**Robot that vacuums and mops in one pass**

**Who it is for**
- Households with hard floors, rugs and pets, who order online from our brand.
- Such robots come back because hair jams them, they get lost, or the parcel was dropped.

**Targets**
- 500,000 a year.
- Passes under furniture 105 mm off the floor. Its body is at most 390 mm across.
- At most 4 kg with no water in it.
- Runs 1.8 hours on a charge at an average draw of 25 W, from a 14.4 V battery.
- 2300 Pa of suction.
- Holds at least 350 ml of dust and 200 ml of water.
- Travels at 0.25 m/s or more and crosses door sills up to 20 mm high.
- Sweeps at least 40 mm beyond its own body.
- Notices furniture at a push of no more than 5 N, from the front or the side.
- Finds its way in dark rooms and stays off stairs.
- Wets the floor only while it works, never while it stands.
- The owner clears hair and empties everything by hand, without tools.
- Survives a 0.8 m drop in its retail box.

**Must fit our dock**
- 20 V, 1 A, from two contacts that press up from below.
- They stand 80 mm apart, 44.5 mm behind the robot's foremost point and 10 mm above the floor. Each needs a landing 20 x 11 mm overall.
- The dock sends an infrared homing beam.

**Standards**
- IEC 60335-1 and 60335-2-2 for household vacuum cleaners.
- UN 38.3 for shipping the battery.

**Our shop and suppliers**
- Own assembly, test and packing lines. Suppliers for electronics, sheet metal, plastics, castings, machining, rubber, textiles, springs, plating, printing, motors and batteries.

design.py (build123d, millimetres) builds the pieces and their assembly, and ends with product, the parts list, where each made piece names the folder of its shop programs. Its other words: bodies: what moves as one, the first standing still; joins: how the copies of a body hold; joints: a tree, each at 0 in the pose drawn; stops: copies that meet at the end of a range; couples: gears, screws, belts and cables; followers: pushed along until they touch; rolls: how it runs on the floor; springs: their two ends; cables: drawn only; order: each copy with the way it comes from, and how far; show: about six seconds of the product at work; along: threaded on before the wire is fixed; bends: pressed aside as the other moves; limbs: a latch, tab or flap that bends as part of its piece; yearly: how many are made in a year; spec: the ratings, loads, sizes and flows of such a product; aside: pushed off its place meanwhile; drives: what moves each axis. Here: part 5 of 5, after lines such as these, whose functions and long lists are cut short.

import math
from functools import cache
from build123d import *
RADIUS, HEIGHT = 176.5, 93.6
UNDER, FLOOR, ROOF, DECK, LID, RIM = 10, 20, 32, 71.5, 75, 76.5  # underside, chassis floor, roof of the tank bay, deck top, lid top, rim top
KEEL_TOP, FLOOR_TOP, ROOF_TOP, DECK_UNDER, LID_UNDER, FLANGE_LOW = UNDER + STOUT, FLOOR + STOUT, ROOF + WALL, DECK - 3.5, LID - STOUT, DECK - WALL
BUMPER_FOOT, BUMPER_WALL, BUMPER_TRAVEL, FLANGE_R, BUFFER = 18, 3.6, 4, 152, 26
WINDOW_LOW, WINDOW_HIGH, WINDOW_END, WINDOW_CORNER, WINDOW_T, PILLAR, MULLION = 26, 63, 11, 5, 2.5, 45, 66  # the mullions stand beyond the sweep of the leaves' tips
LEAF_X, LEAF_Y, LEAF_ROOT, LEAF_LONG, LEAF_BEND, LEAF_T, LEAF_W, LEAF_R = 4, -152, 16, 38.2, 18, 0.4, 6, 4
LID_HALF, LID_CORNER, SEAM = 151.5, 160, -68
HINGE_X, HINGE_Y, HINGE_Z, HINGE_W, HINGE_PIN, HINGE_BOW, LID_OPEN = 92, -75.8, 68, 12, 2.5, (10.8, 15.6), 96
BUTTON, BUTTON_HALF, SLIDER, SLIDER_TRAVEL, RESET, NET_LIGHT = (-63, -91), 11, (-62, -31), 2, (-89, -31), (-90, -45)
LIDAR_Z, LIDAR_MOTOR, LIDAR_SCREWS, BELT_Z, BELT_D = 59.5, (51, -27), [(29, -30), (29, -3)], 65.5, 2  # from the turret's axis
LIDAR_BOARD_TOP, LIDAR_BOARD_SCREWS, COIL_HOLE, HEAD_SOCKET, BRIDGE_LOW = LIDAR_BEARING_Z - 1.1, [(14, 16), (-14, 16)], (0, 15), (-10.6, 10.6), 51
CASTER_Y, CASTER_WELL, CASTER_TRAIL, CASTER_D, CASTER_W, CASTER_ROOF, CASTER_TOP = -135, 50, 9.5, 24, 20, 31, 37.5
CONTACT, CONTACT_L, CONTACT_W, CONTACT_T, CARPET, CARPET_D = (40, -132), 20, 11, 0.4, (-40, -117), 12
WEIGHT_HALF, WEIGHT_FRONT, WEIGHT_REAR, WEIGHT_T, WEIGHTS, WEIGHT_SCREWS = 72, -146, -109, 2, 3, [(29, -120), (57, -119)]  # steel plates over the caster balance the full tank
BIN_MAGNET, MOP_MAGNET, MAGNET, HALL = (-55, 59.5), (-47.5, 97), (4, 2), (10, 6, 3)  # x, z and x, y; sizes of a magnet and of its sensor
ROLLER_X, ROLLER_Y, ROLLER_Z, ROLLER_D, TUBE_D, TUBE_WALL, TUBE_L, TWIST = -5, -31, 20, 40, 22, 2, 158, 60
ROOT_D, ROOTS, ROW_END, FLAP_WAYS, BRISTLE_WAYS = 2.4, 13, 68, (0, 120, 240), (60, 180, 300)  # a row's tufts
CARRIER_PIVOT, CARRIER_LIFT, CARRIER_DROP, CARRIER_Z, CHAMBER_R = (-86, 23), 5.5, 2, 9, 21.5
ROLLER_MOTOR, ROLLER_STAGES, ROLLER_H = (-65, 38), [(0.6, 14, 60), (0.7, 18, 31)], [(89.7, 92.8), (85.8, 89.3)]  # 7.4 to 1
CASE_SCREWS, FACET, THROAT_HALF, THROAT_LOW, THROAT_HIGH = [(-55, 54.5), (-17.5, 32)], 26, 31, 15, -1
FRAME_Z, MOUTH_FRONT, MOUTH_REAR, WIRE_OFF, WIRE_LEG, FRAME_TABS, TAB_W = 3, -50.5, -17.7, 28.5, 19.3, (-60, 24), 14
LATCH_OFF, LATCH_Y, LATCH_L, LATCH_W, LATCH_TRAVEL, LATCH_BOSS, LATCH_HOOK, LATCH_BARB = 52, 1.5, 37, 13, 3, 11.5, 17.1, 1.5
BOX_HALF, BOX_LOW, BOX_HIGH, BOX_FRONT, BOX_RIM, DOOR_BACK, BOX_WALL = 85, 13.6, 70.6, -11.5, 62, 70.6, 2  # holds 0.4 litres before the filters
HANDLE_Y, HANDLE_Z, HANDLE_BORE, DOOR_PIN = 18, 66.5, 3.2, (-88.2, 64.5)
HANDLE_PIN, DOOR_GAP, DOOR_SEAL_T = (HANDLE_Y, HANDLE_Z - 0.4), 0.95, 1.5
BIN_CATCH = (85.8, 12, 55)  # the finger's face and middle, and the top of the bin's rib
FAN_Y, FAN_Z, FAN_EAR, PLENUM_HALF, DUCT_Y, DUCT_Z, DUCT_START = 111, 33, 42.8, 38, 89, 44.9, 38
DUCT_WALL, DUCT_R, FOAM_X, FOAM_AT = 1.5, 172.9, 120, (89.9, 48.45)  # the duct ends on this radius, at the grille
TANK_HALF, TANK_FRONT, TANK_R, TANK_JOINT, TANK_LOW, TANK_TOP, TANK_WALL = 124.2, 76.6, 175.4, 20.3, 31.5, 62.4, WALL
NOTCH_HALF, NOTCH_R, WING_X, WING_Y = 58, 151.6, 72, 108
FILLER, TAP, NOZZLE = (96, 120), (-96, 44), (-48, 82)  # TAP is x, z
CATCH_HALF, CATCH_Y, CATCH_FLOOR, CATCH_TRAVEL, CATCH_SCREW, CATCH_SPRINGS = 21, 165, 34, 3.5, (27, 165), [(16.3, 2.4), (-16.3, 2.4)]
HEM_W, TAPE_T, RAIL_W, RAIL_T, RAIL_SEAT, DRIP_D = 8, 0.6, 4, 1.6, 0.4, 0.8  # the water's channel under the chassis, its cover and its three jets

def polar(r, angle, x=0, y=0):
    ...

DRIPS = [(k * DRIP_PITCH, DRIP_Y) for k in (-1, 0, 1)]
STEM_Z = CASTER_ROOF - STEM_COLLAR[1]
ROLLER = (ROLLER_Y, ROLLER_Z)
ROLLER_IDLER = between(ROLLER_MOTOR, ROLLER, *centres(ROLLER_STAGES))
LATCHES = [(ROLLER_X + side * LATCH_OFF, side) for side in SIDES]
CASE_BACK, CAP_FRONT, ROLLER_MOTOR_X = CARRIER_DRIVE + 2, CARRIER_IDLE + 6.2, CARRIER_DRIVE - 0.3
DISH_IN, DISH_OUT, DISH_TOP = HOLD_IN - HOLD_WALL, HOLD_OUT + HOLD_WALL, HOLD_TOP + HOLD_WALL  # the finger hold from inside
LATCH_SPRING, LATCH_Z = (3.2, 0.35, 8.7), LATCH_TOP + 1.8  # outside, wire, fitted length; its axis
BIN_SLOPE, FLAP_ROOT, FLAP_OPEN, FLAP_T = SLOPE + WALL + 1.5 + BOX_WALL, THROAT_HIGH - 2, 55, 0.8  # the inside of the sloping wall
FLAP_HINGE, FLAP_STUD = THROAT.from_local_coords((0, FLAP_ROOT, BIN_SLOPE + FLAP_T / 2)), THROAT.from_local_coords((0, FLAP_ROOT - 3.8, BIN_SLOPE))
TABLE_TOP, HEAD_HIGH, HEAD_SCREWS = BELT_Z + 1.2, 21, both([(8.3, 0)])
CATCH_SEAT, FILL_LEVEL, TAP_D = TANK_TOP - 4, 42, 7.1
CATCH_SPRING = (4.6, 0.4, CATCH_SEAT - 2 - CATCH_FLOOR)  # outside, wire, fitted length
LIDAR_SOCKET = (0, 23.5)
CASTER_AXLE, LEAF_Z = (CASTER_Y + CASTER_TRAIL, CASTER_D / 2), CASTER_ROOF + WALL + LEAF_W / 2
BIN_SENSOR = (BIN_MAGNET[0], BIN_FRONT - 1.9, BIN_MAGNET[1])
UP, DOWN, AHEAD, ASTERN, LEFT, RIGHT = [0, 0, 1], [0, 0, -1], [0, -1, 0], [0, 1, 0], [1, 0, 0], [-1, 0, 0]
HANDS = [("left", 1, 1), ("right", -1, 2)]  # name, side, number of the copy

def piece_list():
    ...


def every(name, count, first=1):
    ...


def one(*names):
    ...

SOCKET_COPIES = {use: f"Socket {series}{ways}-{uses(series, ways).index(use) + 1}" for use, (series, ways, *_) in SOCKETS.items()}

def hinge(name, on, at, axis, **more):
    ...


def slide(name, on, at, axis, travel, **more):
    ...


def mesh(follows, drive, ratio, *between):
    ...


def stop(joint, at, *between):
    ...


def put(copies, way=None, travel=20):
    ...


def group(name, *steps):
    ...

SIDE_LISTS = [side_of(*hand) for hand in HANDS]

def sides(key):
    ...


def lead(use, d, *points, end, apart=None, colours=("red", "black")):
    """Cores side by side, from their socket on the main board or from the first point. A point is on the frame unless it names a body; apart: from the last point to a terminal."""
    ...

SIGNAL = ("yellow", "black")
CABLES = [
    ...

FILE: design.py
    *lead("fan", 1.3, (58, -112, 60), (67, -103, 64), (68, -60, 66), (84, -28, 66), (96.5, -14, 65.5), (97.2, 0, 65.3), (97.3, 60, 64), (96, 76, 62), (70, 96, 59), (40, 103, 57.5), (25, 103, 56), end=RIGHT),
    *lead("lidar", 0.9, (29, -112, 57), (36, -111, 53), (43, -106, 46), (LIDAR_MOTOR[0], SEAM + LIDAR_MOTOR[1] - 1.3, 45.6), end=ASTERN, apart=(8.1, 0, 0)),
    *lead("lidar", 0.8, (22, -108, 56.5), (16, -94, 56.3), (21.5, -76, 56.5), (22, -48, 57), (15, -35, 57), (4, -33.5, 57), (0, SEAM + LIDAR_SOCKET[1] + 4, LIDAR_BOARD_TOP + 1.5), end=AHEAD, colours=SIGNAL),
    *lead("lidar", 0.8, (19, -109, 56), (8, -92, 56.3), (-12, -84, 56.3), (-17.5, -76, 57), (-17.5, -70, 58.7), end=ASTERN, colours=SIGNAL),
    *lead(None, 0.5, (COIL_HOLE[0], SEAM + COIL_HOLE[1] + 1, LIDAR_BOARD_TOP), (COIL_HOLE[0], SEAM + COIL_HOLE[1], LIDAR_Z + 1), (0, SEAM + 13.3, LIDAR_Z + 2.6), end=(0, -1, 1)),
    *lead(None, 0.5, *[(x, SEAM + y, z, "lidar") for x, y, z in ((*polar(13.3, 135), BELT_Z - 1.4), (*HEAD_SOCKET, TABLE_TOP - 1), (*HEAD_SOCKET, TABLE_TOP + 3))], end=UP),
    *lead("keys", 0.9, (-68, -100, 56), (-80, -84, 55), (-90, -76, 46), (-84, -70, 36), (-64, -70, 33), (-48, -70, 38), (-46, -72, 50), (-49, -76, 57), (-56, -76, 64.5), (-66, -75, 65), (-71, -69.5, 64), end=ASTERN, colours=SIGNAL),  # its loop lets the deck stand 100 above its seat
    *lead("carpet", 0.8, (-47, -87, 57), (-47, -81.5, 50), (-47, -82, 41), (-46.5, -89, 37.5), (-45, -102, 34), (-42, -111, 31), (*CARPET, UNDER + 12.2), end=DOWN, colours=SIGNAL),
    *lead("presence", 0.8, (-56, -83, 56), (-54, -60, 56), (-55, -34, 62), (-55, -22, 66), (BIN_SENSOR[0], BIN_SENSOR[1] - HALL[2] / 2, BIN_SENSOR[2] + HALL[1] / 2), end=DOWN, colours=SIGNAL),
    *lead("presence", 0.8, (-60, -83, 55), (-82, -56, 53.5), (-96, -26, 53.5), (-97.3, -10, 54), (-97.5, 48, 54), (-98, 62, 55), (-106, 77, 56), (-102, 95, 57), (-72, 98, 57), (-52, 100, 48), (*MOP_MAGNET, KEEL_TOP + HALL[2] - 0.8), end=DOWN, colours=SIGNAL),
    *lead("pump", 1, (-55, -108, 56.5), (-63, -92, 54), (-80, -56, 51), (-96, -26, 51), (-97.3, -10, 51), (-97.3, 62, 52), (-104, 78, 54), (-100, 92, 54), (-74, 94, 53), (-61, 86, 51), (-61.5, 82, 44.3), end=DOWN, apart=(0, 3, 0)),
    *lead("speaker", 0.8, (-47, -108, 57), (-54, -90, 56), (-78, -52, 57), (-96, -26, 56), (-97.3, -10, 57), (-97.3, 34, 57), (-99, 46, 57), (-108, 52, 56), (-132, 52.5, 52), (-144, 50, 49), (-150.3, 46.3, 47), (-153.9, 41.2, 46), end=(-0.65, -0.75, 0), apart=(0, 0, 1))]

ROLLER_BODY = [*one("Roller socket", "Socket bearing inner ring", "Roller core", "Roller idle end", "Roller pin", "Cap bearing inner ring"), *every("Roller flap", 3), *every("Bristle row", 3)]
LATCH_BODIES = {hand: [f"{hand.title()} frame latch-1", f"Latch washer-{n}", f"Latch screw-{n}"] for hand, _, n in HANDS}
CATCH_ROOT, CATCH_BEND = 36, 4
CATCHES_OPEN = {f"{hand} bin catch": CATCH_BEND for hand, *_ in HANDS}
radial = lambda angle: [0, *polar(1, angle)]

ROBOT_STEPS = [
    put("Chassis-1"), put(every("Port blank", 2), DOWN), put(every("Charging plate", 2), DOWN), put("Carpet sensor-1", UP, 60),
    put(every("Cliff sensor", 6), UP, 60), put(every("Cliff sensor screw", 6), UP, 60), *[put([f"Bumper sensor-{n}", f"Bumper sensor plunger-{n}"], UP, 60) for *_, n in HANDS], put(every("Bumper sensor screw", 4), UP, 60),
    put("Water rail-1", DOWN), put(every("Hall switch", 2), UP, 70), *[put(plate, UP, 50) for plate in every("Nose weight", WEIGHTS)], put(every("Weight screw", 4), UP, 50),
    group("caster stem", put("Caster stem-1"), put("Grip ring-1", DOWN)), put("@caster stem", DOWN, 40),
    group("caster", put("Caster fork-1"), group("caster roller", put("Caster roller-1"), put("Caster axle-1", LEFT, 30)), put("@caster roller", DOWN, 25)), put("@caster", DOWN, 40),
    *sides("order"), put(every("Gearmotor screw", 4), UP, 60),
    group("carrier", put("Roller carrier-1"), put(one("Socket bearing outer ring", "Socket bearing inner ring"), LEFT), put("Idler pin-1", LEFT),
          {"put": one("Roller motor", "Roller motor rotor"), "path": [[-15, 0, 0], [0, -30, 30]]}, put(every("Roller motor screw", 2), LEFT), put("Roller socket-1", LEFT), put("Roller pinion-1", LEFT), put("Roller idler-1", LEFT),
          put("Roller case cover-1", LEFT), put(every("Case screw", 2), LEFT), put("Throat seal-1", radial(45)),
          group("roller", put("Roller core-1"), put("Roller idle end-1", RIGHT), put("Roller pin-1", RIGHT),
                group("bearing cap", put("Bearing cap-1"), put(one("Cap bearing outer ring", "Cap bearing inner ring"), LEFT)), put("@bearing cap", RIGHT),
                *[put(f"{name}-{k + 1}", radial(way)) for name, ways in (("Roller flap", FLAP_WAYS), ("Bristle row", BRISTLE_WAYS)) for k, way in enumerate(ways)]),
          {"put": ["@roller"], "turn": {"at": [ROLLER_H[1][0] - 6, *ROLLER], "axis": AHEAD, "angle": 7.5}, "path": [[-6, 0, -0.8], [0, 0, -45]]}),
    group("roller module", put("Roller frame-1"), put("Front flap-1", DOWN), put("Rear lip-1", DOWN), put(every("Skid", 4), DOWN), put(every("Guard wire", 2), DOWN),
          *[step for hand, side, n in HANDS for step in (group(f"{hand} latch", put(LATCH_BODIES[hand][0]), put(f"Latch spring-{n}", [-side, 0, 0])), put(f"@{hand} latch", DOWN))],
          put(every("Latch washer", 2), UP), put(every("Latch screw", 2), UP),
          {**put("@carrier", UP, 30), "aside": {copy: [-side * LATCH_TRAVEL, 0, 0] for hand, side, _ in HANDS for copy in LATCH_BODIES[hand]}}),
    put("@roller module", DOWN, 60), put(every("Carrier retainer", 2), DOWN), put(every("Retainer screw", 2), DOWN),
    put("Rear wall-1", UP, 60), put(every("Wall screw", 4), DOWN),
    put("Fan plate-1", UP, 50), group("blower", put(one("Blower", "Blower impeller")), put("Exhaust duct-1", LEFT), put("Exhaust foam-1", LEFT, 50)), put("@blower", UP, 50), put(every("Blower screw", 2), UP, 50),
    group("pump", put("Pump-1"), put("Suction hose-1", ASTERN), put("Tank coupling-1", ASTERN)), put("@pump", UP, 50), put(every("Pump screw", 2), UP, 50), put("Pressure hose-1", UP, 70),
    put("Speaker-1", UP, 60), put(every("Bumper leaf", 2), UP, 50), put(every("Wall board", 2), UP, 40), put(every("Wall board screw", 2), UP, 40),
    group("main board", put("Main board-1"), put(list(SOCKET_COPIES.values()), UP)), put("@main board", UP, 40), put(every("Board screw", 4), UP, 40),
    group("lidar rotor", put("Lidar turntable-1"), put("Receiving coil-1", DOWN), put("Lidar head-1", UP), put(every("Head screw", 2), DOWN)),
    group("lidar", put("Lidar base-1"), put(one("Lidar bearing outer ring", "Lidar bearing inner ring"), UP), put("Sending coil-1", UP), put("Index sensor-1", DOWN), put(one("Lidar motor", "Lidar motor rotor"), DOWN),
          put(every("Lidar motor screw", 2), UP), put("Lidar pulley-1", UP), put("Lidar board-1", DOWN), put(every("Lidar board screw", 2), DOWN), put("@lidar rotor", UP),
          {"put": ["Lidar belt-1"], "in_place": "wound"}),  # the endless belt is stretched over its wheels
    put("@lidar", UP, 40), put(every("Lidar screw", 4), UP, 40),
    group("turret", put("Turret base-1"), put("Turret ring-1", UP), put("Turret cap-1", UP)), put("@turret", UP, 30), put(every("Turret screw", 4), UP, 30),
    group("bin door", put("Bin door-1"), put("Fine filter-1", AHEAD), put("Filter sponge-1", AHEAD), put("Mesh screen-1", AHEAD), put("Door gasket-1", AHEAD), put("Outlet gasket-1", ASTERN)),
    group("bin", put("Bin-1"), put("Magnet-1", AHEAD), put("Bin flap-1", ASTERN, 80), put("Inlet gasket-1", radial(225)), put("Bin handle-1", UP), put("Handle pin-1", LEFT), put("Handle pin-2", RIGHT), put("@bin door", ASTERN, 30), put("Door pin-1", UP, 60)), put("@bin", UP, 90),
    group("lid", put("Lid-1"), put(every("Hinge pin", 1), LEFT, 30), put("Hinge pin-2", RIGHT, 30)),
    group("key board", put("Key board-1"), put(one("Tact switch", "Tact switch stem"), UP), put(["Tact switch-2", "Tact switch stem-2"], UP), put(one("Power switch", "Power switch lever"), UP)),
    group("top", put("Deck-1"), put("@key board", DOWN), put(every("Key board screw", 2), DOWN), put("Power slider-1", UP), put("Start button-1", UP),
          group("tool", put("Cleaning tool-1"), put("Tool brush-1", DOWN)), put("@tool", UP)),
    put("@top", UP, 50), put(every("Deck screw", 8), DOWN, 70), put(every("Band screw", 2), DOWN, 60), put("@lid", UP, 30), put("Front panel-1", UP),
    group("bumper", put("Bumper-1"), put("Bumper window-1", AHEAD, 180)), put("@bumper", AHEAD, 190), put("Bumper strip-1", DOWN, 30), put(every("Strip screw", 8), DOWN, 30),
    put("Battery pad-1", DOWN, 60), put("Battery-1", DOWN, 60), put("Bottom cover-1", DOWN, 30), put(every("Cover screw", 8), DOWN), put("@left brush", DOWN), put("@right brush", DOWN)]

product = {
    "name": "Robot vacuum and mop with lidar",
    "yearly": 500000,
    "pieces": piece_list(),
    "bodies": {
        "frame": one("Chassis", "Caster stem", "Grip ring"),
        **{name: copies for lists in SIDE_LISTS for name, copies in lists["bodies"].items()},
        "caster": one("Caster fork", "Caster axle"),
        "caster roller": one("Caster roller"),
        "carrier": [*one("Roller carrier", "Roller case cover", "Roller motor", "Idler pin", "Socket bearing outer ring", "Bearing cap", "Cap bearing outer ring", "Roller frame", "Front flap", "Rear lip", "Throat seal"), *every("Skid", 4),
                    *[copy for name in ("Roller motor screw", "Case screw", "Guard wire", "Latch spring") for copy in every(name, 2)]],
        "roller": ROLLER_BODY,
        "roller idler": one("Roller idler"),
        "roller motor": one("Roller motor rotor", "Roller pinion"),
        **{f"{hand} latch": copies for hand, copies in LATCH_BODIES.items()},
        "fan": one("Blower impeller"),
        "lidar": [*one("Lidar turntable", "Lidar head", "Lidar bearing inner ring", "Receiving coil"), *every("Head screw", 2)],
        "lidar motor": one("Lidar motor rotor", "Lidar pulley"),
        "bumper": [*one("Bumper", "Bumper window", "Bumper strip"), *every("Strip screw", 8)],
        "lid": ["Lid-1", *every("Hinge pin", 2)],
        "bin": [*one("Bin", "Door pin", "Inlet gasket", "Bin flap", "Magnet"), *every("Handle pin", 2)],
        "bin door": one("Bin door", "Fine filter", "Filter sponge", "Mesh screen", "Door gasket", "Outlet gasket"),
        "bin handle": one("Bin handle"),
        "tank": [*one("Tank shell", "Tank tray", "Tank valve", "Filler plug", "Latch keeper", "Mop plate", "Mop pad", "Pad hem"), "Magnet-2", *every("Tank latch spring", 2), *every("Keeper screw", 2), *every("Hook tape", 3)],
        "tank latch": one("Tank latch"),
        "start button": one("Start button", "Tact switch stem"),
        "reset button": ["Tact switch stem-2"],
        "power slider": one("Power slider", "Power switch lever")},
    # Gaskets, skids, battery pad, coils and tapes come self-adhesive. The window is bonded into its seat, and the strip's screws hold it as well.
    "joins": [
        *sides("joins"),

        *[[*one(a, b), how] for a, b, how in (
            ("Caster stem", "Chassis", "press"), ("Caster axle", "Caster fork", "snap"), ("Bumper window", "Bumper", "glue"), ("Tool brush", "Cleaning tool", "glue"), ("Cleaning tool", "Deck", "rests"),
            ("Idler pin", "Roller carrier", "press"), ("Socket bearing outer ring", "Roller carrier", "press"), ("Roller socket", "Socket bearing inner ring", "press"), ("Roller motor rotor", "Roller pinion", "press"),
            ("Roller idle end", "Roller core", "weld"), ("Roller pin", "Roller idle end", "press"), ("Roller pin", "Cap bearing inner ring", "press"),
            ("Cap bearing outer ring", "Bearing cap", "press"), ("Roller frame", "Roller carrier", "snap"), ("Throat seal", "Roller carrier", "snap"), ("Front flap", "Roller frame", "overmould"), ("Rear lip", "Roller frame", "overmould"),
            ("Bin flap", "Bin", "snap"), ("Magnet", "Bin", "glue"), ("Water rail", "Chassis", "weld"), ("Pad hem", "Mop pad", "sew"),
            ("Door pin", "Bin", "press"), ("Mesh screen", "Bin door", "snap"), ("Door gasket", "Bin door", "glue"), ("Inlet gasket", "Bin", "glue"), ("Outlet gasket", "Bin door", "glue"),
            ("Exhaust duct", "Blower", "press"), ("Exhaust foam", "Exhaust duct", "press"),
            ("Lidar bearing outer ring", "Lidar base", "press"), ("Lidar turntable", "Lidar bearing inner ring", "press"), ("Sending coil", "Lidar base", "glue"),
            ("Receiving coil", "Lidar turntable", "glue"), ("Index sensor", "Lidar base", "glue"), ("Lidar motor rotor", "Lidar pulley", "press"), ("Turret ring", "Turret base", "weld"), ("Turret cap", "Turret ring", "weld"),
            ("Tank shell", "Tank tray", "weld"), ("Tank valve", "Tank shell", "glue"), ("Filler plug", "Tank shell", "snap"), ("Mop plate", "Tank tray", "snap"), ("Tank coupling", "Chassis", "press"),
            ("Suction hose", "Pump", "press"), ("Suction hose", "Tank coupling", "press"), ("Pressure hose", "Pump", "press"), ("Pressure hose", "Chassis", "press"),
            ("Start button", "Tact switch stem", "press"), ("Power slider", "Power switch lever", "press"), ("Power switch", "Key board", "solder"), ("Carpet sensor", "Chassis", "glue"), ("Speaker", "Chassis", "glue"),
            ("Battery pad", "Chassis", "glue"), ("Front panel", "Deck", "snap"))],
        *[[copy, f"{to}-1", how] for name, count, to, how in (
            ("Hinge pin", 2, "Lid", "press"), ("Port blank", 2, "Chassis", "snap"), ("Charging plate", 2, "Chassis", "snap"), ("Roller flap", 3, "Roller core", "overmould"), ("Skid", 4, "Roller frame", "glue"), ("Hall switch", 2, "Chassis", "glue"),
            ("Bristle row", 3, "Roller core", "press"), ("Guard wire", 2, "Roller frame", "press"), ("Handle pin", 2, "Bin", "press"), ("Hook tape", 3, "Mop plate", "glue"), ("Hook tape", 3, "Mop pad", "sew"),
            ("Tact switch", 2, "Key board", "solder")) for copy in every(name, count)],
        ["Magnet-2", "Mop plate-1", "glue"],
        *[[copy, "Main board-1", "solder"] for copy in SOCKET_COPIES.values()]],
    "joints": [
        *sides("joints"),
        hinge("caster", "frame", (0, CASTER_Y, STEM_Z), UP),
        hinge("caster roller", "caster", (0, *CASTER_AXLE), LEFT),
        hinge("carrier", "frame", (0, *CARRIER_PIVOT), LEFT, range=[-CARRIER_DROP, CARRIER_LIFT], holds_by="load", lifted=True),  # it floats on the floor, and hangs on its lug when the robot is lifted
        hinge("roller", "carrier", (ROLLER_X, *ROLLER), LEFT),
        hinge("roller idler", "carrier", (CASE_BACK, *ROLLER_IDLER), LEFT),
        hinge("roller motor", "carrier", (CASE_BACK, *ROLLER_MOTOR), LEFT),
        *[slide(f"{hand} latch", "carrier", (x, LATCH_Y, FRAME_Z), [-side, 0, 0], LATCH_TRAVEL) for (hand, *_), (x, side) in zip(HANDS, LATCHES)],
        hinge("fan", "frame", (0, FAN_Y, FAN_Z), UP),
        hinge("lidar", "frame", (0, SEAM, BELT_Z), UP),
        hinge("lidar motor", "frame", (LIDAR_MOTOR[0], SEAM + LIDAR_MOTOR[1], BELT_Z), UP),
        slide("bumper", "frame", (0, -RADIUS, WINDOW_LOW), ASTERN, BUMPER_TRAVEL),
        hinge("lid", "frame", (0, HINGE_Y, HINGE_Z), LEFT, range=[0, LID_OPEN], holds_by="hand"),  # open, it rests past centre in place of a detent
        slide("bin", "frame", (0, HANDLE_Y, BOX_HIGH), UP, 70, comes_out=True, lifts_off=True, after={"lid": LID_OPEN, **CATCHES_OPEN}),
        hinge("bin door", "bin", (*DOOR_PIN, BOX_LOW), UP, range=[0, 200], holds_by=one("Bin door", "Bin"), after={"lid": LID_OPEN, **CATCHES_OPEN, "bin": 70, "door latch": 5}),
        hinge("bin handle", "bin", (0, *HANDLE_PIN), RIGHT, range=[0, 156], after={"lid": LID_OPEN}),  # a bail that falls back on the bin
        slide("tank", "frame", (0, CATCH_Y, TANK_JOINT), ASTERN, 125, comes_out=True, after={"tank latch": CATCH_TRAVEL}),
        slide("tank latch", "tank", (0, CATCH_Y, CATCH_SEAT), DOWN, CATCH_TRAVEL),
        slide("start button", "frame", (*BUTTON, LID), DOWN, 0.25),
        slide("reset button", "frame", (*RESET, DECK), DOWN, 0.25),
        slide("power slider", "frame", (*SLIDER, DECK), RIGHT, SLIDER_TRAVEL, holds_by=one("Power switch", "Power switch lever"))],
    "limbs": [{"name": "door latch", "of": "Bin door-1", "box": [[BOX_HALF + 0.05, 46, 36.5], [BOX_HALF + 3, DOOR_BACK - 4.2, 45.5]], "at": [BOX_HALF + 1.7, DOOR_BACK - 4.2, 41], "axis": UP, "range": [0, 5]},
              {"name": "bin flap", "of": "Bin flap-1", "box": [[-THROAT_HALF - 3, FLAP_HINGE.Y, 30], [THROAT_HALF + 3, 20, FLAP_HINGE.Z + 1]], "at": [*FLAP_HINGE], "axis": LEFT, "range": [0, FLAP_OPEN]},
              *[{"name": f"{hand} bin catch", "of": "Chassis-1", "box": [[side * (BIN_CATCH[0] + 0.8) + way * 2.2, BIN_CATCH[1] + way * 5.1, z] for way, z in ((-1, CATCH_ROOT), (1, BIN_CATCH[2] + 5))],
                 "at": [side * (BIN_CATCH[0] + 1.5), BIN_CATCH[1], CATCH_ROOT], "axis": [0, side, 0], "range": [0, CATCH_BEND]} for hand, side, _ in HANDS]],
    "stops": [
        *sides("stops"),
        stop("carrier", -CARRIER_DROP, *one("Roller carrier", "Bottom cover")), stop("carrier", CARRIER_LIFT, *one("Roller carrier", "Chassis")),
        stop("bumper", 0, *one("Bumper strip", "Chassis")), stop("bumper", BUMPER_TRAVEL, *one("Bumper", "Chassis")),
        stop("lid", 0, *one("Lid", "Deck")), stop("bin", 0, *one("Bin", "Chassis")), stop("bin handle", 0, *one("Bin handle", "Bin")), stop("tank", 0, *one("Tank shell", "Chassis")), stop("tank latch", 0, *one("Tank latch", "Latch keeper")),
        stop("tank latch", CATCH_TRAVEL, *one("Tank latch", "Tank shell"))],
    "couples": [
        *sides("couples"),
        mesh("roller idler", "roller", -ROLLER_STAGES[1][2] / ROLLER_STAGES[1][1], *one("Roller idler", "Roller socket")),
        mesh("roller motor", "roller idler", -ROLLER_STAGES[0][2] / ROLLER_STAGES[0][1], *one("Roller pinion", "Roller idler")),
        {"follows": "lidar motor", "drive": "lidar", "between": one("Lidar pulley", "Lidar turntable"), "belt": "Lidar belt-1"}],
    "followers": sides("followers"),
    "springs": [
        *sides("springs"),
        *[{"copy": f"Latch spring-{n}", "from": [f"{hand} latch", [x + side * DISH_IN, LATCH_Y, LATCH_Z]], "to": ["carrier", [x + side * (DISH_IN - LATCH_SPRING[2]), LATCH_Y, LATCH_Z]]} for (hand, _, n), (x, side) in zip(HANDS, LATCHES)],
        *[{"copy": f"Tank latch spring-{n}", "from": ["tank", [x, CATCH_Y + y, CATCH_FLOOR]], "to": ["tank latch", [x, CATCH_Y + y, CATCH_FLOOR + CATCH_SPRING[2]]]} for n, (x, y) in enumerate(CATCH_SPRINGS, 1)],
        *[{"copy": f"Bumper leaf-{n}", "from": ["frame", [side * LEAF_X, LEAF_Y, LEAF_Z]], "to": ["bumper", [*polar(LEAF_LONG, side * (90 - LEAF_BEND) - 90, side * (LEAF_X + LEAF_ROOT + 1.2), LEAF_Y - 0.2), LEAF_Z]]} for _, side, n in HANDS]],
    "bends": [*sides("bends"), one("Throat seal", "Chassis"), one("Throat seal", "Bin"), one("Door gasket", "Bin"), one("Inlet gasket", "Chassis"), one("Outlet gasket", "Chassis"), one("Outlet gasket", "Fan plate")],
    "rolls": {"along": AHEAD, "wheels": [["left wheel", "Tyre-1"], ["right wheel", "Tyre-2"], ["caster roller", "Caster roller-1"]]},
    "drives": [
        *sides("drives"),
        {"joint": "roller", "by": one("Roller motor", "Roller motor rotor"), "rated": 0.05, "peak": 0.17, "speed": 6900},
        {"joint": "fan", "by": one("Blower", "Blower impeller"), "rated": 0.014, "peak": 0.025, "speed": 102000},
        {"joint": "lidar", "by": one("Lidar motor", "Lidar motor rotor"), "rated": 0.0025, "peak": 0.01, "speed": 1800}],
    "cables": CABLES,
    "order": [
        put("Tank shell-1"), {"put": ["Tank valve-1"], "path": [[0, 4, 0], [0, 0, -40]]}, put("Tank tray-1", DOWN), put("Filler plug-1", UP), put(every("Tank latch spring", 2), UP, 30), put("Tank latch-1", UP, 30),
        put("Latch keeper-1", UP), put(every("Keeper screw", 2), UP), group("mop", put("Mop plate-1"), put("Magnet-2", UP), put(every("Hook tape", 3), DOWN), put("Mop pad-1", DOWN), put("Pad hem-1", DOWN)), put("@mop", DOWN),
        group("robot", *ROBOT_STEPS), {**put("@robot", AHEAD, 130), "aside": {"Tank latch-1": [0, 0, -CATCH_TRAVEL]}}],
    "show": [
        {"move": {"start button": 0.25}, "seconds": 0.3},
        {"move": {"start button": 0, "roll": 300, "left brush": 900, "right brush": 900, "roller": 2160, "lidar": 1440, "fan": 3600}, "seconds": 2.5, "steady": True},
        {"move": {"bumper": BUMPER_TRAVEL, "carrier": 1.4, "lidar": 1620}, "seconds": 0.4},
        {"move": {"bumper": 0, "carrier": 0, "roll": 150, "left brush": 1440, "right brush": 1440, "roller": 3240, "lidar": 2160, "fan": 5400}, "seconds": 1.3, "steady": True},
        {"move": {"lid": LID_OPEN}, "seconds": 1},
        {"move": {"bin handle": 90, **CATCHES_OPEN}, "seconds": 0.5},
        {"move": {"bin": 70}, "seconds": 0.8}],
    "spec": {"size": [None, None, HEIGHT], "grams": 3600, "volts": 14.4, "watts": 25, "run_hours": 1.8, "flows": [
        {"of": "air", "bar": 0.023, "in": [0, -4, 37], "out": [*polar(DUCT_R - 5, 30), FOAM_AT[1]], "open": {"bin flap": FLAP_OPEN}, "bore": 6},
        {"of": "water", "bar": 0.2, "in": [TAP[0], WING_Y + 9.5, UNDER + 6], "out": [*DRIPS[-1], UNDER + RAIL_SEAT - RAIL_T + 0.4], "bore": 0.6}]},
}
